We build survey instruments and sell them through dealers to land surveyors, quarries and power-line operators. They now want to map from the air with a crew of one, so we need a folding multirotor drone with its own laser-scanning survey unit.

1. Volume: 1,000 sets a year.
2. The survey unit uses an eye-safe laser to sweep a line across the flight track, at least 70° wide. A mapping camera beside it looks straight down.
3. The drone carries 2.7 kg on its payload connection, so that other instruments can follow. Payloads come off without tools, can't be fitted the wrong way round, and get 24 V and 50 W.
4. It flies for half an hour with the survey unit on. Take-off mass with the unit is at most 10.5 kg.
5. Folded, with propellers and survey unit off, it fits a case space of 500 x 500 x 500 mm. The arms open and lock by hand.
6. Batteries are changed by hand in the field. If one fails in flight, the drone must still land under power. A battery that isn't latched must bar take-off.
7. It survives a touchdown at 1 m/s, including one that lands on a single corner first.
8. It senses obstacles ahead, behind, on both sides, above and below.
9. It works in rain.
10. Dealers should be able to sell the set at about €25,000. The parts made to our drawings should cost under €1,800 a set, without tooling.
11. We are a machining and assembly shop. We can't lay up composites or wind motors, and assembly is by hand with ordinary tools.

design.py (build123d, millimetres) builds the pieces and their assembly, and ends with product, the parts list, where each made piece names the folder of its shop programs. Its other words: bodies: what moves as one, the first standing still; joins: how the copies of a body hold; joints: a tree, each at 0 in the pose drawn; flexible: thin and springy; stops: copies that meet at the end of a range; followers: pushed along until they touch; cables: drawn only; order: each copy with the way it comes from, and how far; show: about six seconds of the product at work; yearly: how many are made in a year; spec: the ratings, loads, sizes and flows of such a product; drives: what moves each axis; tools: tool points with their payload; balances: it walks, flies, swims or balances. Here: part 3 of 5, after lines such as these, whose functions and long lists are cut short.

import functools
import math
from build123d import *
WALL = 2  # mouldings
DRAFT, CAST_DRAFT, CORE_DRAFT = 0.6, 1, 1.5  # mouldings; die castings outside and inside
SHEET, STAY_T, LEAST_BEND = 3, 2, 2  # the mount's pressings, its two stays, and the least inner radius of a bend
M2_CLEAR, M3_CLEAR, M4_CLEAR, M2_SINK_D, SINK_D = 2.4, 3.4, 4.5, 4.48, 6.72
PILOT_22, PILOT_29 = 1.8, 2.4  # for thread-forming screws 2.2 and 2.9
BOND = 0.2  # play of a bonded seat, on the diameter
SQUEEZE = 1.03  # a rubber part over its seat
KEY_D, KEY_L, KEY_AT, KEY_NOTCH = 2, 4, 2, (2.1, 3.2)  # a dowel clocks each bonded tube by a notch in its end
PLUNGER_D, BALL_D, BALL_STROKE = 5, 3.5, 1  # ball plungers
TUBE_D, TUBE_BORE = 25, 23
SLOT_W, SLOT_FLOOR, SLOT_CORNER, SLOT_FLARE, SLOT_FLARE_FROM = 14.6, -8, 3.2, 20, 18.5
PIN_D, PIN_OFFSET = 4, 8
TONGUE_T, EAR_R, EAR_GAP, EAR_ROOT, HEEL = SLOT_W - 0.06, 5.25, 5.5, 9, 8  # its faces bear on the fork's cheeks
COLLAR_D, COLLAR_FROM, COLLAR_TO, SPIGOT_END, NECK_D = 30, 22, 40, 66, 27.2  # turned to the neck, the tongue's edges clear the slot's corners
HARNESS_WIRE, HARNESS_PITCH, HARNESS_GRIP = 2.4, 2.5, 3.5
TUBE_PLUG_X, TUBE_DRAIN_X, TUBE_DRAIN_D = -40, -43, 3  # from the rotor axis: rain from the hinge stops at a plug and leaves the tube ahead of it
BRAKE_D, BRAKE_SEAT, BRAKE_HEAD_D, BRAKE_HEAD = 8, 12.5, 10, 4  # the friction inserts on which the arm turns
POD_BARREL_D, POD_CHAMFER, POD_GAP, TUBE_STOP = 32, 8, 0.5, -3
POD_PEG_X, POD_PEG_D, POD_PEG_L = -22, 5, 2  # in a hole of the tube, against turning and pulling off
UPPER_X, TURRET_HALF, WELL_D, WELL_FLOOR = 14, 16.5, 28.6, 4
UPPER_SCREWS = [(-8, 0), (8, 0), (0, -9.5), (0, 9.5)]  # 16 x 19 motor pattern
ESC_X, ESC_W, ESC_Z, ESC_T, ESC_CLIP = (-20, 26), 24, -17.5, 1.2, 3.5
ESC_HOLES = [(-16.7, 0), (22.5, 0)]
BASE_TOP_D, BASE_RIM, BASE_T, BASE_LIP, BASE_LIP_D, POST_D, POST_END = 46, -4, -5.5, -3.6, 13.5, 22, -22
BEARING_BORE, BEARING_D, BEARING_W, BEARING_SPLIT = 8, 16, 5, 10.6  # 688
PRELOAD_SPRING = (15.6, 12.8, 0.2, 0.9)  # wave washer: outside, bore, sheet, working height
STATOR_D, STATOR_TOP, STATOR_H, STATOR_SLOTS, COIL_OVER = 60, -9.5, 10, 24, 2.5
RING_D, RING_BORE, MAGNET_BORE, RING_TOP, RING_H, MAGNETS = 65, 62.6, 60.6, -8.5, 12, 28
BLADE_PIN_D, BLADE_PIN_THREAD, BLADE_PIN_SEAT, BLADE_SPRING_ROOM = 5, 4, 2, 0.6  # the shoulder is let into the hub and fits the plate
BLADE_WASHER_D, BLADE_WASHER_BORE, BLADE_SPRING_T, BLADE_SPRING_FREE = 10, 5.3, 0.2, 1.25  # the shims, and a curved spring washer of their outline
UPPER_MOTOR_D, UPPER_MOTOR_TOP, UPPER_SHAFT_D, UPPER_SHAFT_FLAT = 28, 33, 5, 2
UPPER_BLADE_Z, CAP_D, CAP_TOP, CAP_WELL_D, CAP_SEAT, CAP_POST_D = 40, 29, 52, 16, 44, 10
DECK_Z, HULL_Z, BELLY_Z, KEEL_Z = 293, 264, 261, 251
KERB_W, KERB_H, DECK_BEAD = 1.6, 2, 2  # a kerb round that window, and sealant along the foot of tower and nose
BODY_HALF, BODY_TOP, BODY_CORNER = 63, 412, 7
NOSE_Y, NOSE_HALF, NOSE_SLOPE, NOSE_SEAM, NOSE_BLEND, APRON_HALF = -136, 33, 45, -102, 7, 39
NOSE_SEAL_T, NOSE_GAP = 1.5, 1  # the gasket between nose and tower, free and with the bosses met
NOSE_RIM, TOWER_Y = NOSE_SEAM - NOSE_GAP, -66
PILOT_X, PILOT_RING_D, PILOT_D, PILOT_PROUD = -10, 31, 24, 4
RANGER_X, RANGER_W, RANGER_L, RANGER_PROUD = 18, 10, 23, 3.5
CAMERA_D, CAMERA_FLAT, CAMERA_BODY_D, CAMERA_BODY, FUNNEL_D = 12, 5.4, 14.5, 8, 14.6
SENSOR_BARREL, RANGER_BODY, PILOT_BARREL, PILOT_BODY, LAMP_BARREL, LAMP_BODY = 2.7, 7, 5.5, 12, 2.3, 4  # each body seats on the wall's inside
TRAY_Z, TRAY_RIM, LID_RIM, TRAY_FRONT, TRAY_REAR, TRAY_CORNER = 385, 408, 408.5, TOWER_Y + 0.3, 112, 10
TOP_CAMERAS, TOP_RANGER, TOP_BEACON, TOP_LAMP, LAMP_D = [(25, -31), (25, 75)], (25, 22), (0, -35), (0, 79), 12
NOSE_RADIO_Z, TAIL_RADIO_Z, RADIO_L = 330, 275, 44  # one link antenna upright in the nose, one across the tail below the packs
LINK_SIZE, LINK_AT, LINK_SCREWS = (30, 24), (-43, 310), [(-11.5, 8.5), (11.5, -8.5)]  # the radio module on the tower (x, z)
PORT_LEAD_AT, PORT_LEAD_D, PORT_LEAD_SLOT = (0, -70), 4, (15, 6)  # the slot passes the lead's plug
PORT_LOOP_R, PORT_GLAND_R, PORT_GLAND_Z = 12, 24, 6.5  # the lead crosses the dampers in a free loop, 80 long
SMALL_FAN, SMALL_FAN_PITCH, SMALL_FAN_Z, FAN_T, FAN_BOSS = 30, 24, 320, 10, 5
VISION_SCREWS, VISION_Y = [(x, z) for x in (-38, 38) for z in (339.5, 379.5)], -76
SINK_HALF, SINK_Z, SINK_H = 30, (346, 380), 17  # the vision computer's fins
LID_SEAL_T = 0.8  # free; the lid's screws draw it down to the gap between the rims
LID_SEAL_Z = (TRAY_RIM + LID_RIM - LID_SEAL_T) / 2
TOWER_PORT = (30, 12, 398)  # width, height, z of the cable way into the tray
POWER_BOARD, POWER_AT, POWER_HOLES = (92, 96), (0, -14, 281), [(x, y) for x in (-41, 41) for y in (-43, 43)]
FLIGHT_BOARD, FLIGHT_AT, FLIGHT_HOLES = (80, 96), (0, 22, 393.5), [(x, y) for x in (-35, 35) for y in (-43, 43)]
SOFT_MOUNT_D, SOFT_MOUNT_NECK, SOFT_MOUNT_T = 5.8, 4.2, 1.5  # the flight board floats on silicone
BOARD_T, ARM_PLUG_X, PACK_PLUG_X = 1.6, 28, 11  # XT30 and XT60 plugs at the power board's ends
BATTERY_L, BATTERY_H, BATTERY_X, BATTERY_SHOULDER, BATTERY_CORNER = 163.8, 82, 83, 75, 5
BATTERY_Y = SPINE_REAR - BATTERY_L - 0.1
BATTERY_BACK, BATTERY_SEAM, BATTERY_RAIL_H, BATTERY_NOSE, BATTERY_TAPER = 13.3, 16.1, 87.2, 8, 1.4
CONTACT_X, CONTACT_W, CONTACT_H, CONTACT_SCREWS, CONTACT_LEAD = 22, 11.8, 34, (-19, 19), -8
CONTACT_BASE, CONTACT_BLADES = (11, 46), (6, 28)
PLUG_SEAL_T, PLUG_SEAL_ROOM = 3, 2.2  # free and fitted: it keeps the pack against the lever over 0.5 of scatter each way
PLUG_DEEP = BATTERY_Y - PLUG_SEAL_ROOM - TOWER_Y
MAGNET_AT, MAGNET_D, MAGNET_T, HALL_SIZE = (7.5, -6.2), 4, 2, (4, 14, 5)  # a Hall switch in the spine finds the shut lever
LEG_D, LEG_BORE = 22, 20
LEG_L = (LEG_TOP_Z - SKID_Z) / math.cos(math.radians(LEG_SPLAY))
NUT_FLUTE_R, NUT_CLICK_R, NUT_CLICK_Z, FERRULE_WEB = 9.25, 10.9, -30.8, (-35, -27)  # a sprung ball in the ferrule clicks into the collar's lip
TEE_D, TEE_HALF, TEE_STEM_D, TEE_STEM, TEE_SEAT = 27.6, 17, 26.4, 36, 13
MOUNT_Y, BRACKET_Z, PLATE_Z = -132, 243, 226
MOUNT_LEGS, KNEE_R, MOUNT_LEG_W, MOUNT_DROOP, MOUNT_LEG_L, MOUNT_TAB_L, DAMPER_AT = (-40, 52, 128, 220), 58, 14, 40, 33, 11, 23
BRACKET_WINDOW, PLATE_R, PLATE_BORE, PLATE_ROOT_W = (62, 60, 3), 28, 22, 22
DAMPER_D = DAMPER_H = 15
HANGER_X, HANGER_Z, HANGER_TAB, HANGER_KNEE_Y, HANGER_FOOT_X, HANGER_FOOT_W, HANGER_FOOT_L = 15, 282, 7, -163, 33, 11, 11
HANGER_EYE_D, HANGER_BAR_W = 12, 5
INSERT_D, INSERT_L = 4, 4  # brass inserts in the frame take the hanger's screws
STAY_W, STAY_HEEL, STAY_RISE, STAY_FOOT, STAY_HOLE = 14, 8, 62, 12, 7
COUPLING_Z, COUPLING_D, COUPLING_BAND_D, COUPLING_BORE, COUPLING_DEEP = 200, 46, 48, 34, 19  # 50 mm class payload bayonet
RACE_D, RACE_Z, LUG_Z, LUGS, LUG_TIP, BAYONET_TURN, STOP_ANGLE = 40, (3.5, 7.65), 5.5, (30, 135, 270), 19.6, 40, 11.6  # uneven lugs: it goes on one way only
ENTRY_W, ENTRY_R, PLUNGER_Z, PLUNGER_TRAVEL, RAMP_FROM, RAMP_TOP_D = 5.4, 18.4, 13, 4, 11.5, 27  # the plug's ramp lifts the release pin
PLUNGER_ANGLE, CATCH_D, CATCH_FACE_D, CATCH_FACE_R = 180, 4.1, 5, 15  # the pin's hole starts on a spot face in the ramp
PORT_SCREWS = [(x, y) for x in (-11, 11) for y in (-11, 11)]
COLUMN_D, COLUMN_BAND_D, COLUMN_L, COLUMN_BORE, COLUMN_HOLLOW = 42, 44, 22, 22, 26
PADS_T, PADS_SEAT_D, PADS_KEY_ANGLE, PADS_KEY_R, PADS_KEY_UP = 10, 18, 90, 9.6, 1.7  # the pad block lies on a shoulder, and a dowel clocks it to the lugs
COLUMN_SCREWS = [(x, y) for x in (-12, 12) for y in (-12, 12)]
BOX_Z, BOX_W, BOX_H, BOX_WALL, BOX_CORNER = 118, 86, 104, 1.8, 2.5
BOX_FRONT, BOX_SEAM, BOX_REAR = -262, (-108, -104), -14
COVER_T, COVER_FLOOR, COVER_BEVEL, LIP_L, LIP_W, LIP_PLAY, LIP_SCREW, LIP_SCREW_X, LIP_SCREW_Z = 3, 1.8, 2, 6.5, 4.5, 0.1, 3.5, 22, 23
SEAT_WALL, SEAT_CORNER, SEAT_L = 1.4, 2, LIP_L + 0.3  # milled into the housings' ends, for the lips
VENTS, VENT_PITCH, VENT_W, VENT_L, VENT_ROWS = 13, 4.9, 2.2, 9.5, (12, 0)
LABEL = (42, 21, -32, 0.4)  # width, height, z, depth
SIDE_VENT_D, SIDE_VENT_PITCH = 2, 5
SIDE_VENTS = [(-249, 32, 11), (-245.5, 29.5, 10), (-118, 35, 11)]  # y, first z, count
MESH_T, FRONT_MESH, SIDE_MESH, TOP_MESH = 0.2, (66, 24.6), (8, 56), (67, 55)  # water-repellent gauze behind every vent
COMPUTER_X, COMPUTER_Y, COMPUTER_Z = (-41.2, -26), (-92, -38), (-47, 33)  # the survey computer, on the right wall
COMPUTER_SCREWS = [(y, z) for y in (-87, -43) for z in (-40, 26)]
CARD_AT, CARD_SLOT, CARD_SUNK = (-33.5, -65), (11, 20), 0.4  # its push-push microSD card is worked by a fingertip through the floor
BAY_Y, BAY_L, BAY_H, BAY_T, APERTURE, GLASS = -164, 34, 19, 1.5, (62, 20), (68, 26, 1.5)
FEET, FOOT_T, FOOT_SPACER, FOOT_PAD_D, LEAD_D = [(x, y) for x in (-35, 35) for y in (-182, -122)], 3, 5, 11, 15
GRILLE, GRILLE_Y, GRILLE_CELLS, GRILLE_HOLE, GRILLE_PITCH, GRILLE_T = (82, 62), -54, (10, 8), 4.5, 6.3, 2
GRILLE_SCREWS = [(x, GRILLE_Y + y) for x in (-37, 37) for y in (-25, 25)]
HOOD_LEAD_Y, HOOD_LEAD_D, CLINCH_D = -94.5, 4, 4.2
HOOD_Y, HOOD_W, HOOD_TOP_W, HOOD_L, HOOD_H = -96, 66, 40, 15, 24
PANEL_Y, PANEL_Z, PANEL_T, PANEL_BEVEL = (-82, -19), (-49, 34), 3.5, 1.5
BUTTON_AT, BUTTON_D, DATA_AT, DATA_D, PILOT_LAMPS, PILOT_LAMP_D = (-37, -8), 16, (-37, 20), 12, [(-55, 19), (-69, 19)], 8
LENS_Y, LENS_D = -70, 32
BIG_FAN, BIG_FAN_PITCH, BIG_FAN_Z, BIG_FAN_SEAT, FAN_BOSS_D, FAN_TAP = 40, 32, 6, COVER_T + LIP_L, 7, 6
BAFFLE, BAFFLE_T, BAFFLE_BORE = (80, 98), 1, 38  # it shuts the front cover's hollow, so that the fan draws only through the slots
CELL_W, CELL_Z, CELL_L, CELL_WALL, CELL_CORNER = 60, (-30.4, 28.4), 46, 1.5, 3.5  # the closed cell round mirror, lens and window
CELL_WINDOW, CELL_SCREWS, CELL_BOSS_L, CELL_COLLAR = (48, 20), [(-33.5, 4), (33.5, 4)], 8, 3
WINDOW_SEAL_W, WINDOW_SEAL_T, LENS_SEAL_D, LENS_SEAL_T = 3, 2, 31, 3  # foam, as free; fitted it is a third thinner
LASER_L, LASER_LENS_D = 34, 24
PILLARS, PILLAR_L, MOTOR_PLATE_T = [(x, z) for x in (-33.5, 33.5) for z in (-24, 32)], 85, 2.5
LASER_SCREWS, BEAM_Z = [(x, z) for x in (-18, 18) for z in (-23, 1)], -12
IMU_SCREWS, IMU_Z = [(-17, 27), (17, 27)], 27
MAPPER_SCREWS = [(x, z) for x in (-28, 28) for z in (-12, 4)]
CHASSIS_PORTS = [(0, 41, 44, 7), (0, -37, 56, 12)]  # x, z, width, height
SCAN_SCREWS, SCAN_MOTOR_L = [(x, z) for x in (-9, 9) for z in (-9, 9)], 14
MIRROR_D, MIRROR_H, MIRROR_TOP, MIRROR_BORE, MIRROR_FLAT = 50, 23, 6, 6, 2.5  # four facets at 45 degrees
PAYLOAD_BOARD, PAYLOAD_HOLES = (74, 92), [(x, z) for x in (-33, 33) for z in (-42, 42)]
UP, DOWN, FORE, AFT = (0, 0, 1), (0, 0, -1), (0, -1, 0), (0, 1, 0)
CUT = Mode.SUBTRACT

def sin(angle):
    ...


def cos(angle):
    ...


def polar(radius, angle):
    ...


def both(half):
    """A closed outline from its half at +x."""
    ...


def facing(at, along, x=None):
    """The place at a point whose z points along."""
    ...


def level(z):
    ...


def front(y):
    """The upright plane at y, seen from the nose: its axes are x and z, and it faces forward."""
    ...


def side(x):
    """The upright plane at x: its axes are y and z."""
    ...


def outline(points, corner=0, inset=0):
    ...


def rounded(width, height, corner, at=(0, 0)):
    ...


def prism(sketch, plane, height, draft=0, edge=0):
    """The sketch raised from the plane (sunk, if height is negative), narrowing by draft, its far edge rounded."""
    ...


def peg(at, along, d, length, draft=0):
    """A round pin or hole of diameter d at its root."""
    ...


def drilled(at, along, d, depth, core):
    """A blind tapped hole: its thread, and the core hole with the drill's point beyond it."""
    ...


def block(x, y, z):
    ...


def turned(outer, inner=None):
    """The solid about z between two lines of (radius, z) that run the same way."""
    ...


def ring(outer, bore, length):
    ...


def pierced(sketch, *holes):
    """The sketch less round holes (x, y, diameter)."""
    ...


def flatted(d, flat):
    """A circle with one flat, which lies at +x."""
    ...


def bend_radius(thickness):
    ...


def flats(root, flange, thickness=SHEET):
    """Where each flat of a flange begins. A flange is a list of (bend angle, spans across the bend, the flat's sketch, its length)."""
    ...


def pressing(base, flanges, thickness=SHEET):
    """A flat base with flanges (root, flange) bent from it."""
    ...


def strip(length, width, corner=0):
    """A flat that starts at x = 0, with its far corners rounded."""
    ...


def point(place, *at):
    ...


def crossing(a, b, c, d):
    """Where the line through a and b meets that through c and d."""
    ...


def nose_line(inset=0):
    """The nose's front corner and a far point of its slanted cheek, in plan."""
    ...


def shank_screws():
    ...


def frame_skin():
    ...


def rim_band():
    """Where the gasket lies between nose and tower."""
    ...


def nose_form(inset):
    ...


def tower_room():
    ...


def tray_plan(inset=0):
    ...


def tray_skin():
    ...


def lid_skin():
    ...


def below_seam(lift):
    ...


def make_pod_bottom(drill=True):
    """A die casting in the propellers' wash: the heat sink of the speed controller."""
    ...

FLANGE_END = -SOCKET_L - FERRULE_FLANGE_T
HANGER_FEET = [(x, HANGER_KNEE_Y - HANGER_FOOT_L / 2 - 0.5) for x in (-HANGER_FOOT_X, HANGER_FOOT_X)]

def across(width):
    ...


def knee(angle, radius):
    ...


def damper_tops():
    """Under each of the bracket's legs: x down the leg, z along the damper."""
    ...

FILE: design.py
def hanger_blank():
    """x runs down from the two screws on the nose."""
    outside = SHEET + bend_radius(SHEET)
    forward, down = NOSE_Y - outside - HANGER_KNEE_Y, HANGER_Z - HANGER_TAB - (BRACKET_Z + SHEET + outside)
    lean, length = math.degrees(math.atan2(forward, down)), math.hypot(forward, down)
    inner, outer, a, b = (x + s * w / 2 for x, w in ((HANGER_X, HANGER_EYE_D), (HANGER_FOOT_X, HANGER_FOOT_W)) for s in (-1, 1))
    with BuildSketch() as tab:
        Rectangle(HANGER_BAR_W, 2 * HANGER_X)
        with Locations((0, -HANGER_X), (0, HANGER_X)):
            Circle(HANGER_EYE_D / 2)
            add(strip(HANGER_TAB, HANGER_EYE_D))
    with BuildSketch() as legs:
        leg = [(0, outer), (length - 3, b), (length, b), (length, a), (length - 3, a), (7, inner), (0, inner)]
        add([outline([(x, s * y) for x, y in leg]) for s in (1, -1)])
    with BuildSketch() as feet, Locations((0, -HANGER_FOOT_X), (0, HANGER_FOOT_X)):
        add(pierced(strip(HANGER_FOOT_L, HANGER_FOOT_W, 3), (HANGER_KNEE_Y - HANGER_FEET[0][1], 0, M3_CLEAR)))
    flange = [(lean, [(-outer, -inner), (inner, outer)], legs.sketch, length), (90 - lean, [(-b, -a), (a, b)], feet.sketch, HANGER_FOOT_L)]
    return pierced(tab.sketch, (0, -HANGER_X, M3_CLEAR), (0, HANGER_X, M3_CLEAR)), [(Pos(HANGER_TAB, 0, 0), flange)]


def make_hanger():
    return pressing(*hanger_blank())


def stay_places():
    """On each rear leg of the bracket, under the damper's screw: x up the leg."""
    return [top * Pos(0, 0, SHEET) * Rot(0, 0, 180) for top in damper_tops()[1:3]]


def stay_blank():
    outside = STAY_T + bend_radius(STAY_T)
    web = (KEEL_Z - outside - point(stay_places()[0], STAY_HEEL, 0, outside)[2]) / sin(STAY_RISE)
    base = pierced(strip(STAY_HEEL + 6, STAY_W, 3).moved(Pos(STAY_HEEL, 0, 0) * Rot(0, 0, 180)), (0, 0, M4_CLEAR))
    flange = [(180 - MOUNT_DROOP - STAY_RISE, across(STAY_W), strip(web, STAY_W), web),
              (STAY_RISE, across(STAY_W), pierced(strip(STAY_FOOT, STAY_W, 4), (STAY_HOLE, 0, CLINCH_D)), STAY_FOOT)]
    return base, [(Pos(STAY_HEEL, 0, 0), flange)]


def stay_tops():
    return [place * flats(*stay_blank()[1][0], STAY_T)[1] * Pos(STAY_HOLE, 0, 0) for place in stay_places()]


def make_stay():
    return pressing(*stay_blank(), STAY_T)


COUPLING_H = PLATE_Z - COUPLING_Z
COUPLING_OUTER = [(COUPLING_D / 2 - 0.6, 0), (COUPLING_D / 2, 0.6), (COUPLING_D / 2, COUPLING_DEEP), (COUPLING_BAND_D / 2, COUPLING_DEEP + 1), (COUPLING_BAND_D / 2, COUPLING_H)]
COUPLING_INNER = [(COUPLING_BORE / 2 + 0.6, 0), (COUPLING_BORE / 2, 0.6), (COUPLING_BORE / 2, COUPLING_DEEP), (PLATE_BORE / 2, COUPLING_DEEP), (PLATE_BORE / 2, COUPLING_H)]
COLUMN_OUTER = [(COLUMN_D / 2, -COLUMN_L), (COLUMN_D / 2, -9), (COLUMN_BAND_D / 2, -8), (COLUMN_BAND_D / 2, -0.1), (COUPLING_BORE / 2 - 0.04, -0.1),
                (COUPLING_BORE / 2 - 0.04, RAMP_FROM), (RAMP_TOP_D / 2, COUPLING_DEEP - 1)]
PADS_SEAT = COUPLING_DEEP - 1 - PADS_T

COLUMN_INNER = [(COLUMN_HOLLOW / 2, -COLUMN_L), (COLUMN_HOLLOW / 2, -2), (PADS_SEAT_D / 2, -2), (PADS_SEAT_D / 2, PADS_SEAT), (COLUMN_BORE / 2, PADS_SEAT),
                (COLUMN_BORE / 2, COUPLING_DEEP - 1.5), (COLUMN_BORE / 2 + 0.5, COUPLING_DEEP - 1)]
STOPS = (LUGS[0] - STOP_ANGLE, LUGS[1] + BAYONET_TURN + STOP_ANGLE)


def entry_notch():
    return rounded(10, ENTRY_W, ENTRY_W, (ENTRY_R + ENTRY_W / 2 - 5, 0))


def make_coupling_socket():
    with BuildPart() as socket:
        add(turned(COUPLING_OUTER, COUPLING_INNER))
        add(peg((0, 0, RACE_Z[0]), UP, RACE_D, RACE_Z[1] - RACE_Z[0]), mode=CUT)
        add([prism(entry_notch(), level(0), RACE_Z[0] + 0.2).rotate(Axis.Z, a + BAYONET_TURN) for a in LUGS], mode=CUT)
        add([peg((0, 0, LUG_Z), (*polar(1, a), 0), 2.98, COUPLING_D) for a in STOPS], mode=CUT)
        add(peg((0, 0, PLUNGER_Z), (*polar(1, PLUNGER_ANGLE), 0), 8, COUPLING_D), mode=CUT)
        add([peg((x, y, COUPLING_H), DOWN, 3, COUPLING_H - COUPLING_DEEP) for x, y in PORT_SCREWS], mode=CUT)
    return socket.part


def make_coupling_plug():
    with BuildPart() as plug:
        add(turned(COLUMN_OUTER, COLUMN_INNER))
        add([peg((0, 0, LUG_Z), (*polar(1, a), 0), PIN_D - 0.02, COUPLING_D) for a in LUGS], mode=CUT)
        add([peg((*polar(r, PLUNGER_ANGLE), PLUNGER_Z), (*polar(1, PLUNGER_ANGLE), 0), d, COUPLING_D) for r, d in ((0, CATCH_D), (CATCH_FACE_R, CATCH_FACE_D))], mode=CUT)
        add(peg((0, 0, PADS_SEAT + PADS_KEY_UP), (*polar(1, PADS_KEY_ANGLE), 0), 2.98, COUPLING_D), mode=CUT)
        add([drilled((x, y, -COLUMN_L), UP, 3, 7, 2.5) for x, y in COLUMN_SCREWS], mode=CUT)
    return plug.part


# ================================================================ survey unit
BOX_TOP = BOX_H / 2
FRONT_HOUSING, REAR_HOUSING = (BOX_FRONT + COVER_T, BOX_SEAM[0]), (BOX_SEAM[1], BOX_REAR - COVER_T)
PLATE_Y = BOX_SEAM[0] - PILLAR_L
MIRROR_Y = PLATE_Y + SCAN_MOTOR_L + 1


def box_section(inset=0, corner=None):
    return rounded(BOX_W - 2 * inset, BOX_H - 2 * inset, corner or BOX_CORNER - inset)


def lip_screws(y, sideways=False):
    """(point on the housing, way in) of the four screws that hold a housing to a lip."""
    if sideways:
        return [((s * BOX_W / 2, y, z), (-s, 0, 0)) for s in (1, -1) for z in (-LIP_SCREW_Z, LIP_SCREW_Z)]
    return [((x, y, s * BOX_TOP), (0, 0, -s)) for s in (1, -1) for x in (-LIP_SCREW_X, LIP_SCREW_X)]


FRONT_COVER_SCREWS, CHASSIS_FRONT_SCREWS = lip_screws(FRONT_HOUSING[0] + LIP_SCREW), lip_screws(FRONT_HOUSING[1] - LIP_SCREW)
CHASSIS_REAR_SCREWS, REAR_COVER_SCREWS = lip_screws(REAR_HOUSING[0] + LIP_SCREW, True), lip_screws(REAR_HOUSING[1] - LIP_SCREW)
SIDE_VENT_HOLES = [((s * BOX_W / 2, y, z - k * SIDE_VENT_PITCH), (-s, 0, 0)) for s in (1, -1) for y, z, count in SIDE_VENTS for k in range(count)]
COMPUTER_SCREW_HOLES = [((-BOX_W / 2, y, z), (1, 0, 0)) for y, z in COMPUTER_SCREWS]
PANEL_HOLES = [(*BUTTON_AT, BUTTON_D), (*DATA_AT, DATA_D), *((y, z, PILOT_LAMP_D) for y, z in PILOT_LAMPS)]


def sunk_holes(screws):
    return [hole for at, along in screws for hole in (peg(at, along, M2_CLEAR, 3), peg(at, along, M2_SINK_D, 1.5, 45))]


def lip_seat():
    return box_section(SEAT_WALL, SEAT_CORNER)


def housing(y0, y1):
    with BuildPart() as tube:
        with BuildSketch(front(y1)):
            add(box_section())
            add(box_section(BOX_WALL), mode=CUT)
        extrude(amount=y1 - y0)
        add([prism(lip_seat(), front(y0), -SEAT_L), prism(lip_seat(), front(y1), SEAT_L)], mode=CUT)
    return tube.part


def make_front_housing():
    with BuildPart() as part:
        add(housing(*FRONT_HOUSING))
        add(prism(rounded(BAY_L, 2 * BAY_H, 3, (BAY_Y, -BOX_TOP)), side(-BOX_W), 2 * BOX_W), mode=CUT)
        add(sunk_holes(FRONT_COVER_SCREWS + CHASSIS_FRONT_SCREWS), mode=CUT)
        add([peg(at, along, SIDE_VENT_D, 3) for at, along in SIDE_VENT_HOLES], mode=CUT)
        add([*(peg((x, y, BOX_TOP), DOWN, CLINCH_D, 3) for x, y in FEET), peg((0, MOUNT_Y, BOX_TOP), DOWN, LEAD_D, 3)], mode=CUT)
    return part.part


def grille_opening():
    return rounded(GRILLE_CELLS[0] * GRILLE_PITCH, GRILLE_CELLS[1] * GRILLE_PITCH, 4, (0, GRILLE_Y))


def card_slot(over=0):
    return rounded(CARD_SLOT[0] + over, CARD_SLOT[1] + over, CARD_SLOT[1], CARD_AT)


def make_rear_housing():
    with BuildPart() as part:
        add(housing(*REAR_HOUSING))
        add(sunk_holes(CHASSIS_REAR_SCREWS + REAR_COVER_SCREWS + COMPUTER_SCREW_HOLES), mode=CUT)
        add([prism(grille_opening(), level(BOX_TOP), -3), peg((0, HOOD_LEAD_Y, BOX_TOP), DOWN, HOOD_LEAD_D, 3)], mode=CUT)
        add([peg((x, y, BOX_TOP), DOWN, CLINCH_D, 3) for x, y in GRILLE_SCREWS], mode=CUT)
        add([peg((0, LENS_Y, -BOX_TOP), UP, LENS_D + BOND, 3), prism(card_slot(), level(-BOX_TOP), 3)], mode=CUT)
        add([peg((BOX_W / 2, y, z), (-1, 0, 0), d + 1, 3) for y, z, d in PANEL_HOLES], mode=CUT)
    return part.part


def lip_outline():
    return box_section(SEAT_WALL + LIP_PLAY, SEAT_CORNER)


def lip_pocket():
    return box_section(SEAT_WALL + LIP_PLAY + LIP_W, 5.5)


def lip_taps(screws):
    return [peg(at, along, 2, BOX_WALL + LIP_W + 1) for at, along in screws]


def cover(y, inward, pocket):
    """An end plate whose face lies at y, with the lip that enters its housing. Every lip is bedded in non-setting sealant."""
    with BuildPart() as part:
        add(prism(box_section(), front(y), -inward * COVER_T))
        chamfer(part.faces().sort_by(Axis.Y)[0 if inward > 0 else -1].edges(), COVER_BEVEL)
        add(prism(lip_outline(), front(y), -inward * (COVER_T + LIP_L)))
        add(prism(pocket, front(y + inward * COVER_FLOOR), -inward * 10), mode=CUT)
    return part.part


def big_fan_screws():
    return [(x, BIG_FAN_Z + z) for x in (-BIG_FAN_PITCH / 2, BIG_FAN_PITCH / 2) for z in (-BIG_FAN_PITCH / 2, BIG_FAN_PITCH / 2)]


def vent_centres():
    return [((k - VENTS // 2) * VENT_PITCH, z) for z in VENT_ROWS for k in range(VENTS)]


def make_front_cover():
    with BuildPart() as part:
        add(cover(BOX_FRONT, 1, lip_pocket()))
        for x, z in big_fan_screws():
            add(peg((x, BOX_FRONT + 1, z), AFT, FAN_BOSS_D, BIG_FAN_SEAT - 1))
            add(drilled((x, BOX_FRONT + BIG_FAN_SEAT, z), FORE, 3, FAN_TAP, 2.5), mode=CUT)
        add([prism(rounded(VENT_W, VENT_L, VENT_W, at), front(BOX_FRONT), -3) for at in vent_centres()], mode=CUT)
        add(prism(rounded(*LABEL[:2], 1.2, (0, LABEL[2])), front(BOX_FRONT), -LABEL[3]), mode=CUT)
        add(lip_taps(FRONT_COVER_SCREWS), mode=CUT)
    return part.part


def make_fan_baffle():
    """Its x and y are the box's x and z."""
    with BuildPart() as baffle:
        extrude(pierced(rounded(*BAFFLE, 2), (0, BIG_FAN_Z, BAFFLE_BORE), *((x, z, M3_CLEAR) for x, z in big_fan_screws())), amount=BAFFLE_T)
    return baffle.part


def rear_pocket():
    """It leaves a post for the board in each corner."""
    x, z = BOX_W / 2 - SEAT_WALL - LIP_PLAY - LIP_W, BOX_TOP - SEAT_WALL - LIP_PLAY - LIP_W
    return outline(both([(x - 13, -z), (x, 13 - z), (x, z - 13), (x - 13, z)]), 5.5)


def make_rear_cover():
    with BuildPart() as part:
        add(cover(BOX_REAR, -1, rear_pocket()))
        add([drilled((x, BOX_REAR - COVER_T - LIP_L, z), AFT, 2.5, 5.5, 2.05) for x, z in PAYLOAD_HOLES], mode=CUT)
        add(lip_taps(REAR_COVER_SCREWS), mode=CUT)
    return part.part


def chassis_ports():
    return [rounded(w, h, 3.2, (x, z)) for x, z, w, h in CHASSIS_PORTS]


def make_chassis():
    """The plate between the housings, which carries scanner, camera and inertial unit."""
    y0, y1 = BOX_SEAM
    with BuildPart() as part:
        add(prism(box_section(0.3), front(y1), y1 - y0))
        for y, outward in ((y0, 1), (y1, -1)):
            add(prism(lip_outline(), front(y), outward * LIP_L))
            add(prism(lip_pocket(), front(y), outward * LIP_L), mode=CUT)
        add([prism(port, front(y1), y1 - y0) for port in chassis_ports()], mode=CUT)
        add([peg((x, y0, z), AFT, 3, y1 - y0) for x, z in PILLARS + MAPPER_SCREWS], mode=CUT)
        for x, z in LASER_SCREWS + IMU_SCREWS:
            add([peg((x, y0, z), AFT, M3_CLEAR, y1 - y0), peg((x, y1, z), FORE, SINK_D, 2, 45)], mode=CUT)
        add(lip_taps(CHASSIS_FRONT_SCREWS + CHASSIS_REAR_SCREWS), mode=CUT)
    return part.part


def panel_plan():
    return rounded(PANEL_Y[1] - PANEL_Y[0], PANEL_Z[1] - PANEL_Z[0], 4, (sum(PANEL_Y) / 2, sum(PANEL_Z) / 2))


def make_panel():
    """z = 0 lies on the housing; its x and y are the box's y and z."""
    with BuildPart() as panel:
        extrude(panel_plan(), amount=PANEL_T)
        chamfer(panel.edges().group_by(Axis.Z)[-1], PANEL_BEVEL)
        add([peg((x, y, 0), UP, d, PANEL_T) for x, y, d in PANEL_HOLES], mode=CUT)
    return panel.part


def make_grille():
    with BuildPart() as grille:
        with BuildSketch():
            add(pierced(rounded(*GRILLE, 3), *((x, y - GRILLE_Y, M3_CLEAR) for x, y in GRILLE_SCREWS)))
            with GridLocations(GRILLE_PITCH, GRILLE_PITCH, *GRILLE_CELLS):
                Rectangle(GRILLE_HOLE, GRILLE_HOLE, mode=CUT)
        extrude(amount=GRILLE_T)
    return grille.part


def make_foot_plate():
    """Four toes on the box, with hollow sides between them."""
    (x, y0), (_, y1), r = FEET[2], FEET[3], FOOT_PAD_D / 2
    with BuildPart() as plate:
        with BuildSketch():
            with BuildLine():
                toe = ThreePointArc((x - 3.3, y0 - 4.4), (x + r * cos(45), y0 - r * sin(45)), (x + 4.4, y0 + 3.3))
                heel = ThreePointArc((x + 4.4, y1 - 3.3), (x + r * cos(45), y1 + r * sin(45)), (x, y1 + r))
                ThreePointArc(toe @ 1, (x - 8, (y0 + y1) / 2), heel @ 0)
                back = Line(heel @ 1, (COLUMN_D / 2 - 4.3, y1 + r))
                ThreePointArc(back @ 1, (8, MOUNT_Y + math.sqrt((COLUMN_D / 2 + 1.8) ** 2 - 64)), (0, MOUNT_Y + COLUMN_D / 2 + 1.8))
                TangentArc((0, y0 + 10), toe @ 0, tangent=(1, 0))
                mirror(about=Plane.YZ)
            make_face()
        extrude(amount=FOOT_T)
        holes = [(0, MOUNT_Y, LEAD_D), *((u, v, M3_CLEAR) for u, v in FEET), *((u, MOUNT_Y + v, M3_CLEAR) for u, v in COLUMN_SCREWS)]
        add([peg((u, v, 0), UP, d, FOOT_T) for u, v, d in holes], mode=CUT)
    return plate.part


def bay_blank():
    """The roof and end walls of the scan window's bay; x runs along the box."""
    outside = BAY_T + bend_radius(BAY_T)
    half = BAY_L / 2 - BOND - outside
    with BuildSketch() as roof:
        Rectangle(2 * half, BOX_W)
        add(rounded(*APERTURE[::-1], 3), mode=CUT)
    wall = [(-90, across(BOX_W), strip(BAY_H - outside, BOX_W), BAY_H - outside)]
    return roof.sketch, [(knee(a, half), wall) for a in (0, 180)]


def make_window_bay():
    return pressing(*bay_blank(), BAY_T)


def make_motor_plate():
    """It shuts the optics cell, and the motor covers the hole for its own lead. Its x and y are the box's x and z."""
    x, low, high = PILLARS[3][0] + 5, CELL_Z[0] - 0.6, PILLARS[3][1] + 5
    with BuildPart() as plate:
        holes = [(0, 0, 12), *((u, v, M3_CLEAR) for u, v in PILLARS + SCAN_SCREWS), *((u, v, 2.6) for u, v in CELL_SCREWS)]
        extrude(pierced(rounded(2 * x, high - low, 5, (0, (low + high) / 2)), *holes), amount=MOTOR_PLATE_T)
    return plate.part


def cell_form(inset):
    section = rounded(CELL_W - 2 * inset, CELL_Z[1] - CELL_Z[0] - 2 * inset, CELL_CORNER - inset, (0, sum(CELL_Z) / 2))
    return prism(section, front(PLATE_Y), inset - CELL_L, DRAFT, 2 - inset)


def cell_window(reach=CELL_WALL + 2):
    return prism(rounded(*CELL_WINDOW, 2, (0, BAY_Y)), level(CELL_Z[0] + CELL_WALL + 1), -reach)


def cell_lens_hole():
    return peg((0, PLATE_Y + CELL_L + CELL_COLLAR, BEAM_Z), FORE, LASER_LENS_D + 1, CELL_COLLAR + CELL_WALL + 1, -DRAFT)


@functools.cache
def make_optics_cell():
    """The cooling air goes round it. Its rim is bedded in sealant on the motor plate, and foam shuts it against lens and window."""
    with BuildPart() as cell:
        add([cell_form(0), peg((0, PLATE_Y + CELL_L, BEAM_Z), AFT, LENS_SEAL_D, CELL_COLLAR, DRAFT)])
        for x, z in CELL_SCREWS:
            add([peg((x, PLATE_Y, z), AFT, 5, CELL_BOSS_L, 1), prism(rounded(4, 1.4, 0.3, (x - math.copysign(3, x), z)), front(PLATE_Y), -CELL_BOSS_L, DRAFT)])
        add([cell_form(CELL_WALL), cell_window(), cell_lens_hole()], mode=CUT)
        add([peg((x, PLATE_Y, z), AFT, PILOT_22, CELL_BOSS_L, DRAFT) for x, z in CELL_SCREWS], mode=CUT)
    return cell.part


def hood_form(inset):
    with BuildPart() as form:
        add(prism(outline(both([(HOOD_W / 2 - inset * 1.15, 0), (HOOD_TOP_W / 2 - inset * 0.6, HOOD_H - inset)])), front(HOOD_L), 2 * HOOD_L))
        add(prism(outline(both([(HOOD_L / 2 - inset, 0), (HOOD_L / 2 - 1.5 - inset, HOOD_H)])), side(-HOOD_W), 2 * HOOD_W), mode=Mode.INTERSECT)
        fillet(form.edges().group_by(Axis.Z)[-1].filter_by(Axis.Y), 9 - inset)
        fillet([e for e in form.edges() if e.center().Z > 1 and abs(e.center().Y) > 1], inset / 2 or 1.5)
    return form.part


def make_hood():
    """The radome over the survey unit's Wi-Fi antenna."""
    with BuildPart() as hood:
        add(hood_form(0))
        add(hood_form(1.8), mode=CUT)
    return hood.part


# ================================================================ circuit boards
def board(size, holes, d):
    with BuildPart() as part:
        extrude(pierced(rounded(*size, 3), *((x, y, d) for x, y in holes)), amount=BOARD_T)
    return part.part


def make_power_board():
    return board(POWER_BOARD, POWER_HOLES, 3.2)


def make_flight_board():
    return board(FLIGHT_BOARD, FLIGHT_HOLES, SOFT_MOUNT_NECK)


def make_payload_board():
    return board(PAYLOAD_BOARD, PAYLOAD_HOLES, 2.7)


def make_speed_controller():
    (x0, x1), y = ESC_X, ESC_W / 2
    edge = [(x0, -y), (x1 - ESC_CLIP, -y), (x1, ESC_CLIP - y), (x1, y - ESC_CLIP), (x1 - ESC_CLIP, y), (x0, y)]
    with BuildPart() as part:
        extrude(pierced(outline(edge), *((x, y, 2.7) for x, y in ESC_HOLES)), amount=ESC_T)
    return part.part


# ================================================================ bought parts
def hexagon(flats):
    with BuildSketch() as sketch:
        RegularPolygon(flats / 2, 6, major_radius=False)
    return sketch.sketch


def make_button_screw(d, length):
    head, high, key = {2.5: (4.7, 1.4, 1.5), 3: (5.7, 1.65, 2), 4: (7.6, 2.2, 2.5)}[d]
    with BuildPart() as screw:
        with BuildSketch(Plane.XZ):
            with BuildLine():
                dome = RadiusArc((head / 2, 0.15 * high), (0.7 * key, high), -0.6 * head)
                Polyline(dome @ 1, (0, high), (0, -length), (0.38 * d, -length), (d / 2, 0.12 * d - length), (d / 2, 0), (head / 2, 0), dome @ 0)
            make_face()
        revolve(axis=Axis.Z)
        add(prism(hexagon(key), level(high), -0.6 * high), mode=CUT)
    return screw.part


def make_countersunk_screw(d, length):
    head, key = {2: (M2_SINK_D, 1.3), 3: (SINK_D, 2)}[d]
    with BuildPart() as screw:
        add(turned([(0.4 * d, -length), (d / 2, 0.1 * d - length), (d / 2, (d - head) / 2), (head / 2, 0)]))
        add(prism(hexagon(key), level(0), -0.37 * d), mode=CUT)
    return screw.part


def make_tapping_screw(d, length):
    head, high = 1.9 * d, 0.83 * d
    with BuildPart() as screw:
        add(turned([(0.1 * d, -length), (d / 2, 0.8 * d - length), (d / 2, 0), (head / 2, 0), (head / 2, 0.58 * high), (0.33 * head, high)]))
        with Locations((0, 0, high)):
            Box(d, 0.22 * d, high, mode=CUT)
            Box(0.22 * d, d, high, mode=CUT)
    return screw.part


def make_shoulder_screw(d, length, thread, thread_l, neck, head, high):
    with BuildPart() as screw:
        add(turned([(0.4 * thread, -thread_l), (thread / 2, 0.1 * thread - thread_l), (thread / 2, -neck), (0.375 * thread, -neck), (0.375 * thread, 0),
                    (d / 2, 0), (d / 2, length - 0.3), (0.47 * d, length - 0.3), (0.47 * d, length),
                    (head / 2, length), (head / 2, length + high - 0.4), (head / 2 - 0.4, length + high)]))
        add(prism(hexagon(d / 2), level(length + high), -0.5 * high), mode=CUT)
    return screw.part


def make_dowel(d, length):
    return turned([(0.4 * d, 0), (d / 2, 0.1 * d), (d / 2, length - 0.1 * d), (0.4 * d, length)])


def make_lock_nut():
    with BuildPart() as nut:
        add(prism(hexagon(8), level(0), 4.7))
        add(turned([(4, 0), (4.7, 0.5), (4.7, 4.2), (4, 4.7)]), mode=Mode.INTERSECT)
        add(turned([(3.75, 4.7), (3.75, 5.6), (3.2, 6.2)]))
        add(peg((0, 0, 0), UP, UPPER_SHAFT_D, 6.2), mode=CUT)
    return nut.part


def key_notch(end, inward, size=KEY_NOTCH):
    return block((0, TUBE_D), (-size[0] / 2, size[0] / 2), sorted((end, end + inward * size[1])))


def make_arm_tube(reach):
    """Bought cut to length, notched for the tongue's key, and drilled for the pod's peg and for a drain; x is up."""
    with BuildPart() as tube:
        add(ring(TUBE_D, TUBE_BORE, reach + TUBE_STOP - COLLAR_TO))
        add([peg((0, 0, reach + POD_PEG_X - COLLAR_TO), (1, 0, 0), POD_PEG_D + 0.1, TUBE_D), key_notch(0, 1)], mode=CUT)
        add(peg((0, 0, reach + TUBE_DRAIN_X - COLLAR_TO), (-1, 0, 0), TUBE_DRAIN_D, TUBE_D), mode=CUT)
    return tube.part


def make_strut_tube():
    length = LEG_L + FLANGE_END - TEE_SEAT
    with BuildPart() as tube:
        add(ring(LEG_D, LEG_BORE, length))
        add([key_notch(0, 1), key_notch(length, -1, (PLUNGER_D + 0.1, FLANGE_END - NUT_CLICK_Z + PLUNGER_D / 2 + 0.2))], mode=CUT)
    return tube.part


def make_brake_case():
    """z = 0 lies on the fork's spot face."""
    low = SLOT_W / 2 + 0.1 - BRAKE_SEAT
    with BuildPart() as case:
        add(turned([(BRAKE_D / 2 - 0.4, low), (BRAKE_D / 2, low + 0.4), (BRAKE_D / 2, 0), (BRAKE_HEAD_D / 2, 0), (BRAKE_HEAD_D / 2, BRAKE_HEAD - 0.8), (BRAKE_HEAD_D / 2 - 0.8, BRAKE_HEAD)]))
        add(peg((0, 0, low), UP, PIN_D - 0.02, BRAKE_HEAD - 1 - low), mode=CUT)  # its spring clips grip the shaft
    return case.part


def make_brake_shaft():
    tip = EAR_GAP / 2 + 0.1 - BRAKE_SEAT
    return turned([(PIN_D / 2 - 0.4, tip), (PIN_D / 2, tip + 0.4), (PIN_D / 2, BRAKE_HEAD - 1)])


def make_ball_plunger(length):
    """z = 0 is its nose, whose lip keeps the ball in."""
    r, lip = BALL_D / 2 + 0.02, math.sqrt(BALL_STROKE * (BALL_D - BALL_STROKE)) + 0.01
    with BuildPart() as body:
        add(turned([(PLUNGER_D / 2 - 0.3, -length), (PLUNGER_D / 2, 0.3 - length), (PLUNGER_D / 2, 0)]))
        add(turned([(r, 0.5 - length), (r, -0.45), (lip, 0)]), mode=CUT)
    return body.part


def make_ball(proud):
    with BuildPart() as ball, Locations((0, 0, proud - BALL_D / 2)):
        Sphere(BALL_D / 2)
    return ball.part


def make_bearing_ring(d):
    r, middle = BEARING_SPLIT / 2, BEARING_W / 2
    track = [(r, 0), (r, middle - 0.6), (r - 0.35, middle - 0.4), (r - 0.35, middle + 0.4), (r, middle + 0.6), (r, BEARING_W)]
    return turned(track, [(d / 2, 0), (d / 2, BEARING_W)])


def make_wave_washer():
    outside, bore, sheet, high = PRELOAD_SPRING
    wave = (high - sheet) / 2
    edges = [Edge.make_spline([(*polar(d / 2, a), wave + wave * cos(3 * a)) for a in range(0, 360, 10)], periodic=True) for d in (bore, outside)]
    with BuildPart() as washer:
        extrude(Face.make_surface_from_curves(*edges), amount=sheet, dir=UP)
    return washer.part


def make_blade_spring():
    """A curved washer, pressed into its room: its rim bears on the hub plate and its crown on the shim."""
    bow = BLADE_SPRING_ROOM - BLADE_SPRING_T
    radius = ((BLADE_WASHER_D / 2) ** 2 + bow ** 2) / (2 * bow)
    with BuildPart() as spring:
        with BuildSketch(Plane.XZ), Locations((0, bow - radius)):
            Circle(radius + BLADE_SPRING_T)
            Circle(radius, mode=CUT)
        extrude(amount=BLADE_WASHER_D, both=True)
        add(Pos(0, 0, -bow) * ring(BLADE_WASHER_D, BLADE_WASHER_BORE, 2 * BLADE_SPRING_ROOM), mode=Mode.INTERSECT)
    return spring.part


def make_magnet():
    r = MAGNET_D / 2
    return turned([(r - 0.2, 0), (r, 0.2), (r, MAGNET_T - 0.2), (r - 0.2, MAGNET_T)])


def make_pod_seal():
    """A bead that fills the seam between the pod's halves."""
    seam = below_seam(-POD_GAP / 2).shell()
    with BuildPart() as seal:
        for face in make_pod_bottom().faces().filter_by(GeomType.PLANE):
            if all(seam.distance_to(corner) < 0.001 for corner in face.vertices()):
                extrude(face, amount=POD_GAP, dir=UP)
    return seal.part


def make_lid_seal():
    with BuildPart() as seal:  # a flat gasket on the tray's rim
        add(prism(tray_plan(), level(LID_SEAL_Z), LID_SEAL_T))
        add(prism(tray_plan(WALL), level(LID_SEAL_Z), LID_SEAL_T), mode=CUT)
    return seal.part


def make_tower_bead():
    """Sealant in the gap between tower and tray, round the cable way."""
    w, h, z = TOWER_PORT
    with BuildPart() as bead:
        add(prism(rounded(w + 9, h + 10, 1, (0, z)) - rounded(w + 2.4, h + 1, 1, (0, z)), front(TOWER_Y), -0.7))
        add([tray_skin(), lid_skin(), prism(tray_plan(), level(LID_SEAL_Z), LID_SEAL_T)], mode=CUT)
    return bead.part


def make_nose_seal():
    with BuildPart() as seal:  # a flat gasket on the tower's rim
        middle = NOSE_SEAM - NOSE_GAP / 2
        add(prism(rim_band(), front(middle + NOSE_SEAL_T / 2), NOSE_SEAL_T))
    return seal.part


def make_deck_bead():
    """Non-setting sealant, laid on the deck along the inside of the tower's foot and where the nose will meet it."""
    corner, far = nose_line(WALL)
    wall, back = BODY_HALF - WALL, TOWER_Y - WALL
    plan = both([corner, crossing(corner, far, (wall, 0), (wall, 1)), (wall, back)])
    with BuildPart() as bead:
        add([nose_form(WALL), tower_room()])
        add(block((-BODY_HALF, BODY_HALF), (NOSE_Y, TOWER_Y), (DECK_Z - DECK_BEAD / 2, DECK_Z + DECK_BEAD)), mode=Mode.INTERSECT)
        add([frame_skin(), prism(outline(plan, NOSE_BLEND, DECK_BEAD + 1), level(HULL_Z), TRAY_Z - HULL_Z)], mode=CUT)
        add([peg((x, y, DECK_Z), UP, 9.2, DECK_BEAD) for x, y in shank_screws()], mode=CUT)
    return bead.part


def make_window_seal():
    with BuildPart() as seal:
        with BuildSketch():
            RectangleRounded(*(size + 2 * WINDOW_SEAL_W for size in CELL_WINDOW), 2 + WINDOW_SEAL_W)
            RectangleRounded(*CELL_WINDOW, 2, mode=CUT)
        extrude(amount=WINDOW_SEAL_T)
    return seal.part


def make_belly_grommet():
    with BuildPart() as grommet:
        extrude(pierced(rounded(*(size + 0.2 for size in PORT_LEAD_SLOT), 2), (0, 0, PORT_LEAD_D)), amount=WALL)
    return grommet.part


def make_soft_mount():
    r, neck, t = SOFT_MOUNT_D / 2, SOFT_MOUNT_NECK / 2, SOFT_MOUNT_T
    return turned([(neck, -t), (r, -t / 2), (r, 0), (neck, 0), (neck, BOARD_T), (r, BOARD_T), (r, BOARD_T + t)], [(1.15, -t), (1.15, BOARD_T + t)])


def make_card_cover():
    with BuildPart() as cover:  # its bead snaps behind the wall
        add([prism(card_slot(3), level(-BOX_TOP), -1), prism(card_slot(0.1), level(-BOX_TOP), BOX_WALL), prism(card_slot(1), level(BOX_WALL - BOX_TOP), 0.8, 35)])
        add(prism(card_slot(-3.5), level(-BOX_TOP), BOX_WALL + 1), mode=CUT)
    return cover.part


def make_mesh(size):
    return prism(rounded(*size, 1), level(0), MESH_T)


def make_harness_grommet(bore):
    with BuildPart() as grommet:
        with BuildSketch():
            Circle(bore * SQUEEZE / 2)
            SlotCenterToCenter(2 * HARNESS_PITCH, HARNESS_WIRE, mode=CUT)
        extrude(amount=HARNESS_GRIP)
    return grommet.part


def make_clinch_nut():
    return turned([(2.1, -0.9), (2.1, 0), (3.15, 0), (3.15, 1.5)], [(1.5, -0.9), (1.5, 1.5)])


def make_insert():
    return turned([(INSERT_D / 2, -INSERT_L), (INSERT_D / 2, 0)], [(1.5, -INSERT_L), (1.5, 0)])


def make_stator():
    top, low = STATOR_TOP, STATOR_TOP - STATOR_H
    with BuildPart() as stator:
        add(peg((0, 0, low), UP, 38, STATOR_H))
        tooth = block((18, STATOR_D / 2 - 0.2), (-1.2, 1.2), (low, top)).fuse(
            block((STATOR_D / 2 - 1.4, STATOR_D / 2 - 0.2), (-3, 3), (low, top)),
            prism(rounded(4.8, STATOR_H + 2 * COIL_OVER, 2, (0, (top + low) / 2)), side(20.5), 7.5))
        add([tooth.rotate(Axis.Z, 360 * k / STATOR_SLOTS) for k in range(STATOR_SLOTS)])
        add(peg((0, 0, low), UP, POST_D + 0.05, STATOR_H), mode=CUT)
    return stator.part

def make_magnet_ring():
    low = RING_TOP - RING_H
    with BuildPart() as rotor:
        add(ring(RING_D, RING_BORE, RING_H).moved(Pos(0, 0, low)))
        magnet = block((MAGNET_BORE / 2, RING_BORE / 2 + 0.2), (-2.8, 2.8), (low + 0.5, RING_TOP - 0.5))
        add([magnet.rotate(Axis.Z, 360 * k / MAGNETS) for k in range(MAGNETS)])
    return rotor.part


def make_upper_stator():
    with BuildPart() as stator:
        add([peg((0, 0, WELL_FLOOR), UP, UPPER_MOTOR_D, 6), peg((0, 0, WELL_FLOOR), UP, 22, UPPER_MOTOR_TOP - WELL_FLOOR - 5)])
        add([peg((x, y, WELL_FLOOR), UP, 3, 5) for x, y in UPPER_SCREWS], mode=CUT)
        add(peg((0, 0, WELL_FLOOR + 2), UP, UPPER_SHAFT_D + 0.05, 30), mode=CUT)
    return stator.part


def make_upper_rotor():
    r, top = UPPER_MOTOR_D / 2, UPPER_MOTOR_TOP
    with BuildPart() as rotor:
        add(turned([(r, WELL_FLOOR + 6.5), (r, top - 3.5), (r - 1.5, top - 0.5), (6, top - 0.5), (6, top)]))
        add(peg((0, 0, WELL_FLOOR), UP, 22.6, top - WELL_FLOOR - 4.9), mode=CUT)
        add(peg((0, 0, WELL_FLOOR + 2.1), UP, UPPER_SHAFT_D, CAP_TOP - 1 - WELL_FLOOR - 2.1))
        add(block((UPPER_SHAFT_FLAT, 3), (-3, 3), (top, CAP_TOP)), mode=CUT)
        add([peg((*polar(r + 1, a), top - 6), (*polar(-1, a), 0), 4.5, 2.5) for a in range(0, 360, 60)], mode=CUT)
    return rotor.part


def lens_barrel(d, length):
    """A barrel that ends at z = 0 in a rim round a domed glass."""
    with BuildPart() as barrel:
        with BuildSketch(Plane.XZ):
            with BuildLine():
                glass = TangentArc((0, -0.03 * d), (0.27 * d, -0.12 * d), tangent=(1, 0))
                Polyline(glass @ 1, (0.33 * d, -0.12 * d), (0.42 * d, 0), (d / 2, 0), (d / 2, -length), (0, -length), glass @ 0)
            make_face()
        revolve(axis=Axis.Z)
    return barrel.part


def make_vision_camera():
    """z = 0 is the shoulder on which it seats, as on the other sensors."""
    with BuildPart() as camera:
        add(lens_barrel(CAMERA_D, SENSOR_BARREL).moved(Pos(0, 0, SENSOR_BARREL)))
        split(bisect_by=side(CAMERA_FLAT), keep=Keep.BOTTOM)
        add(peg((0, 0, 0), DOWN, CAMERA_BODY_D, CAMERA_BODY))
    return camera.part


def make_pilot_camera():
    with BuildPart() as camera:
        add([lens_barrel(PILOT_D, PILOT_BARREL).moved(Pos(0, 0, PILOT_BARREL)), prism(rounded(PILOT_D + 1, PILOT_D + 1, 3), level(0), -PILOT_BODY)])
    return camera.part


def make_ranger():
    with BuildPart() as ranger:
        add([prism(rounded(RANGER_W, RANGER_L, RANGER_L), level(0), SENSOR_BARREL), prism(rounded(RANGER_W + 2, RANGER_L + 2, RANGER_L), level(0), -RANGER_BODY)])
        add([peg((0, y, SENSOR_BARREL), DOWN, RANGER_W - 1.4, 1.2, 30) for y in (-6, 6)], mode=CUT)
    return ranger.part


def make_lamp():
    return turned([(LAMP_D / 2 + 1, -LAMP_BODY), (LAMP_D / 2 + 1, 0), (LAMP_D / 2, 0), (LAMP_D / 2, LAMP_BARREL), (LAMP_D / 2 - 1.5, LAMP_BARREL + 1.5)])


def make_patch_antenna():
    with BuildPart() as antenna:
        add([prism(rounded(25, 25, 3), level(0), -4), prism(rounded(28, 28, 1), level(-4), -3)])
    return antenna.part


def make_strip_antenna():
    return prism(rounded(10, RADIO_L, 1), level(0), -1)


def make_fan(size, pitch):
    with BuildPart() as fan:
        extrude(pierced(rounded(size, size, 3), (0, 0, size - 2.5), *((x, y, 3.3) for x in (-pitch / 2, pitch / 2) for y in (-pitch / 2, pitch / 2))), amount=FAN_T)
        add(peg((0, 0, 0), UP, 0.53 * size, FAN_T - 0.5))
        add([block((0, size / 2 - 0.8), (-1, 1), (0, 1.8)).rotate(Axis.Z, a) for a in (30, 150, 270)])
        blade = block((0.2 * size, size / 2 - 2.3), (-4.2, 4.2), (-0.4, 0.4)).moved(Pos(0, 0, 5.8) * Rot(40, 0, 0))
        add([blade.rotate(Axis.Z, 360 * k / 7) for k in range(7)])
    return fan.part


def make_vision_computer():
    """A module on its carrier, with a finned sink; z = 0 lies on the tower's bosses."""
    (x, z0), (_, z1) = VISION_SCREWS[2], VISION_SCREWS[3]
    with BuildPart() as module:
        extrude(pierced(rounded(2 * x + 8, z1 - z0 + 8, 3), *((u, v - (z0 + z1) / 2, 3.2) for u, v in VISION_SCREWS)), amount=BOARD_T)
        span = [z - (z0 + z1) / 2 for z in SINK_Z]
        add([block((-SINK_HALF, SINK_HALF), span, (BOARD_T, 7)), *(block((u - 0.6, u + 0.6), span, (7, SINK_H - 1)) for u in range(2 - SINK_HALF, SINK_HALF, 4))])
    return module.part


def make_link_module():
    with BuildPart() as module:
        extrude(pierced(rounded(*LINK_SIZE, 2), *((x, z, 2.4) for x, z in LINK_SCREWS)), amount=BOARD_T)
        add(prism(rounded(LINK_SIZE[0] - 13, LINK_SIZE[1] - 2, 1), level(BOARD_T), 8))
    return module.part


def make_cell_pack():
    """Twelve pouch cells behind their management board."""
    h, pitch = BATTERY_H / 2 - 4, (BATTERY_SHOULDER - 1.3 - BATTERY_SEAM) / 12
    with BuildPart() as pack:
        add(block((BATTERY_SEAM, BATTERY_SHOULDER - 2), (16, BATTERY_L - 6), (1 - h, h - 1)))
        add([block((BATTERY_SEAM + k * pitch, BATTERY_SEAM + (k + 0.9) * pitch), (22, BATTERY_L - 4), (-h, h)) for k in range(12)])
    return pack.part


def make_battery_socket():
    with BuildPart() as socket:
        add(block((BATTERY_SEAM, CONTACT_X + CONTACT_W / 2), (0, 14), (-CONTACT_H / 2, CONTACT_H / 2)))
        add(block((CONTACT_X - 3.1, CONTACT_X + 3.1), (0, 12), (-14.1, 14.1)), mode=CUT)
    return socket.part


def make_battery_plug():
    """y = 0 lies on the tower."""
    w, h = (size / 2 for size in CONTACT_BLADES)
    with BuildPart() as plug:
        add([prism(rounded(*CONTACT_BASE, 1), front(0), -PLUG_DEEP), block((-w, w), (PLUG_DEEP, BATTERY_Y - TOWER_Y + 11), (-h, h))])
        chamfer(plug.faces().sort_by(Axis.Y)[-1].edges(), 1.2)
        add([peg((0, 0, z), AFT, 3, PLUG_DEEP - 0.5) for z in CONTACT_SCREWS], mode=CUT)
    return plug.part


def make_plug_seal():
    """It keeps rain from the blades, and the pack from shuttling."""
    with BuildPart() as seal:
        with BuildSketch(front(PLUG_DEEP + (PLUG_SEAL_ROOM - PLUG_SEAL_T) / 2)):
            RectangleRounded(CONTACT_BASE[0], CONTACT_H, 1)
            Rectangle(*CONTACT_BLADES, mode=CUT)
        extrude(amount=-PLUG_SEAL_T)
    return seal.part


def make_damper():
    r = DAMPER_D / 2
    with BuildPart() as damper:
        add(turned([(r, -DAMPER_H), (r, 1.5 - DAMPER_H), (r - 0.5, 3 - DAMPER_H), (r - 0.5, -3), (r, -1.5), (r, 0)]))
        add([peg((0, 0, 0), DOWN, 4, 5), peg((0, 0, -DAMPER_H), UP, 4, 5)], mode=CUT)
    return damper.part


def make_port_contacts():
    """z = 0 lies on the damper plate."""
    with BuildPart() as port:
        add(turned([(PLATE_BORE / 2 - 0.1, COUPLING_DEEP - 1 - COUPLING_H - SHEET), (PLATE_BORE / 2 - 0.1, 0), (20.5, 0), (20.5, 11), (19, 12.5)]))
        add(peg((0, PORT_GLAND_R, PORT_GLAND_Z), FORE, PORT_LEAD_D + 3, 6))  # its lead is moulded in
        add([hole for x, y in PORT_SCREWS for hole in (peg((x, y, 0), UP, M3_CLEAR, 4), peg((x, y, 4), UP, 6.4, 9))], mode=CUT)
    return port.part


def make_port_pads():
    with BuildPart() as pads:
        add(peg((0, 0, PADS_SEAT), UP, COLUMN_BORE - BOND, PADS_T))
        add(block((PADS_KEY_R - 0.3, COLUMN_BORE), (-1.53, 1.53), (PADS_SEAT, PADS_SEAT + 2 * PADS_KEY_UP)).rotate(Axis.Z, PADS_KEY_ANGLE), mode=CUT)
    return pads.part


def make_plunger_body():
    with BuildPart() as body:
        add([peg((0, 0, 0), DOWN, 8, (COUPLING_D - COUPLING_BORE) / 2), prism(hexagon(10), level(0), 4)])
        add(peg((0, 0, -10), UP, 4.06, 20), mode=CUT)
    return body.part


def make_plunger_pin():
    tip = -(COUPLING_D - COUPLING_BORE) / 2 - PLUNGER_TRAVEL + 0.6
    return turned([(1.6, tip), (2, tip + 0.4), (2, 4), (4.5, 4), (4.5, 8), (6.5, 11), (6.5, 13.5), (4.5, 15)])


def make_pillar():
    with BuildPart() as pillar:
        add([prism(hexagon(5.5), level(0), PILLAR_L), peg((0, 0, 0), DOWN, 3, 4)])
        add(peg((0, 0, PILLAR_L), DOWN, 3, 8), mode=CUT)
    return pillar.part


def make_laser():
    """Fibre laser and receiver behind one lens; z = 0 lies on the chassis."""
    with BuildPart() as laser:
        add([prism(rounded(48, 34, 3, (0, BEAM_Z + 1)), level(0), LASER_L), lens_barrel(LASER_LENS_D, 8).moved(Pos(0, BEAM_Z, LASER_L + 7))])
        add([peg((x, z, 0), UP, 3, 7) for x, z in LASER_SCREWS], mode=CUT)
    return laser.part


def make_imu():
    with BuildPart() as imu:
        add(prism(rounded(44, 20, 3, (0, IMU_Z)), level(0), 38, edge=2))
        add([peg((x, z, 0), UP, 3, 7) for x, z in IMU_SCREWS], mode=CUT)
    return imu.part


def make_mapping_camera():
    y, low = BOX_SEAM[1], BOX_WALL + 2 - BOX_TOP
    with BuildPart() as camera:
        add(prism(pierced(rounded(64, 24, 3, (0, -4)), *((x, z, M3_CLEAR) for x, z in MAPPER_SCREWS)), front(y), -3))
        add([block((-21, 21), (y + 3, LENS_Y + 21), (-16, 12)), lens_barrel(LENS_D + 2, -16 - low).moved(facing((0, LENS_Y, low), DOWN))])
    return camera.part


def make_survey_computer():
    """Its case lies on the housing, which spreads its heat; the card stands out of its lower edge."""
    x, y = CARD_AT
    with BuildPart() as computer:
        add([block(COMPUTER_X, COMPUTER_Y, COMPUTER_Z), block((x - 0.5, x + 0.5), (y - 5.5, y + 5.5), (CARD_SUNK - BOX_TOP, COMPUTER_Z[0]))])
        add([peg((COMPUTER_X[0], v, z), (1, 0, 0), 2, 5) for v, z in COMPUTER_SCREWS], mode=CUT)
    return computer.part


def make_mirror():
    with BuildPart() as part:
        Cylinder(MIRROR_D / 2, MIRROR_H, align=(Align.CENTER, Align.CENTER, Align.MIN))
        foot = MIRROR_TOP + MIRROR_H
        add(prism(outline(both([(foot, -foot), (foot, foot)])), level(0), MIRROR_H, 45), mode=Mode.INTERSECT)
        add(prism(flatted(MIRROR_BORE, MIRROR_FLAT), level(0), MIRROR_H), mode=CUT)
    return part.part


def make_scan_stator():
    with BuildPart() as case:
        add(ring(35, MIRROR_BORE + 0.05, SCAN_MOTOR_L))
        add([peg((x, y, 0), UP, 3, 7) for x, y in SCAN_SCREWS], mode=CUT)
    return case.part


def make_scan_rotor():
    top = SCAN_MOTOR_L + 1 + MIRROR_H - 0.3
    with BuildPart() as shaft:
        add([peg((0, 0, 1), UP, MIRROR_BORE - 0.01, top - 1), peg((0, 0, SCAN_MOTOR_L + 0.1), UP, 20, 0.9)])
        add([peg((0, 0, top), DOWN, 4, 9), block((MIRROR_FLAT - 0.01, 4), (-3, 3), (SCAN_MOTOR_L + 1, top))], mode=CUT)  # the flat sets the facets to the encoder
    return shaft.part
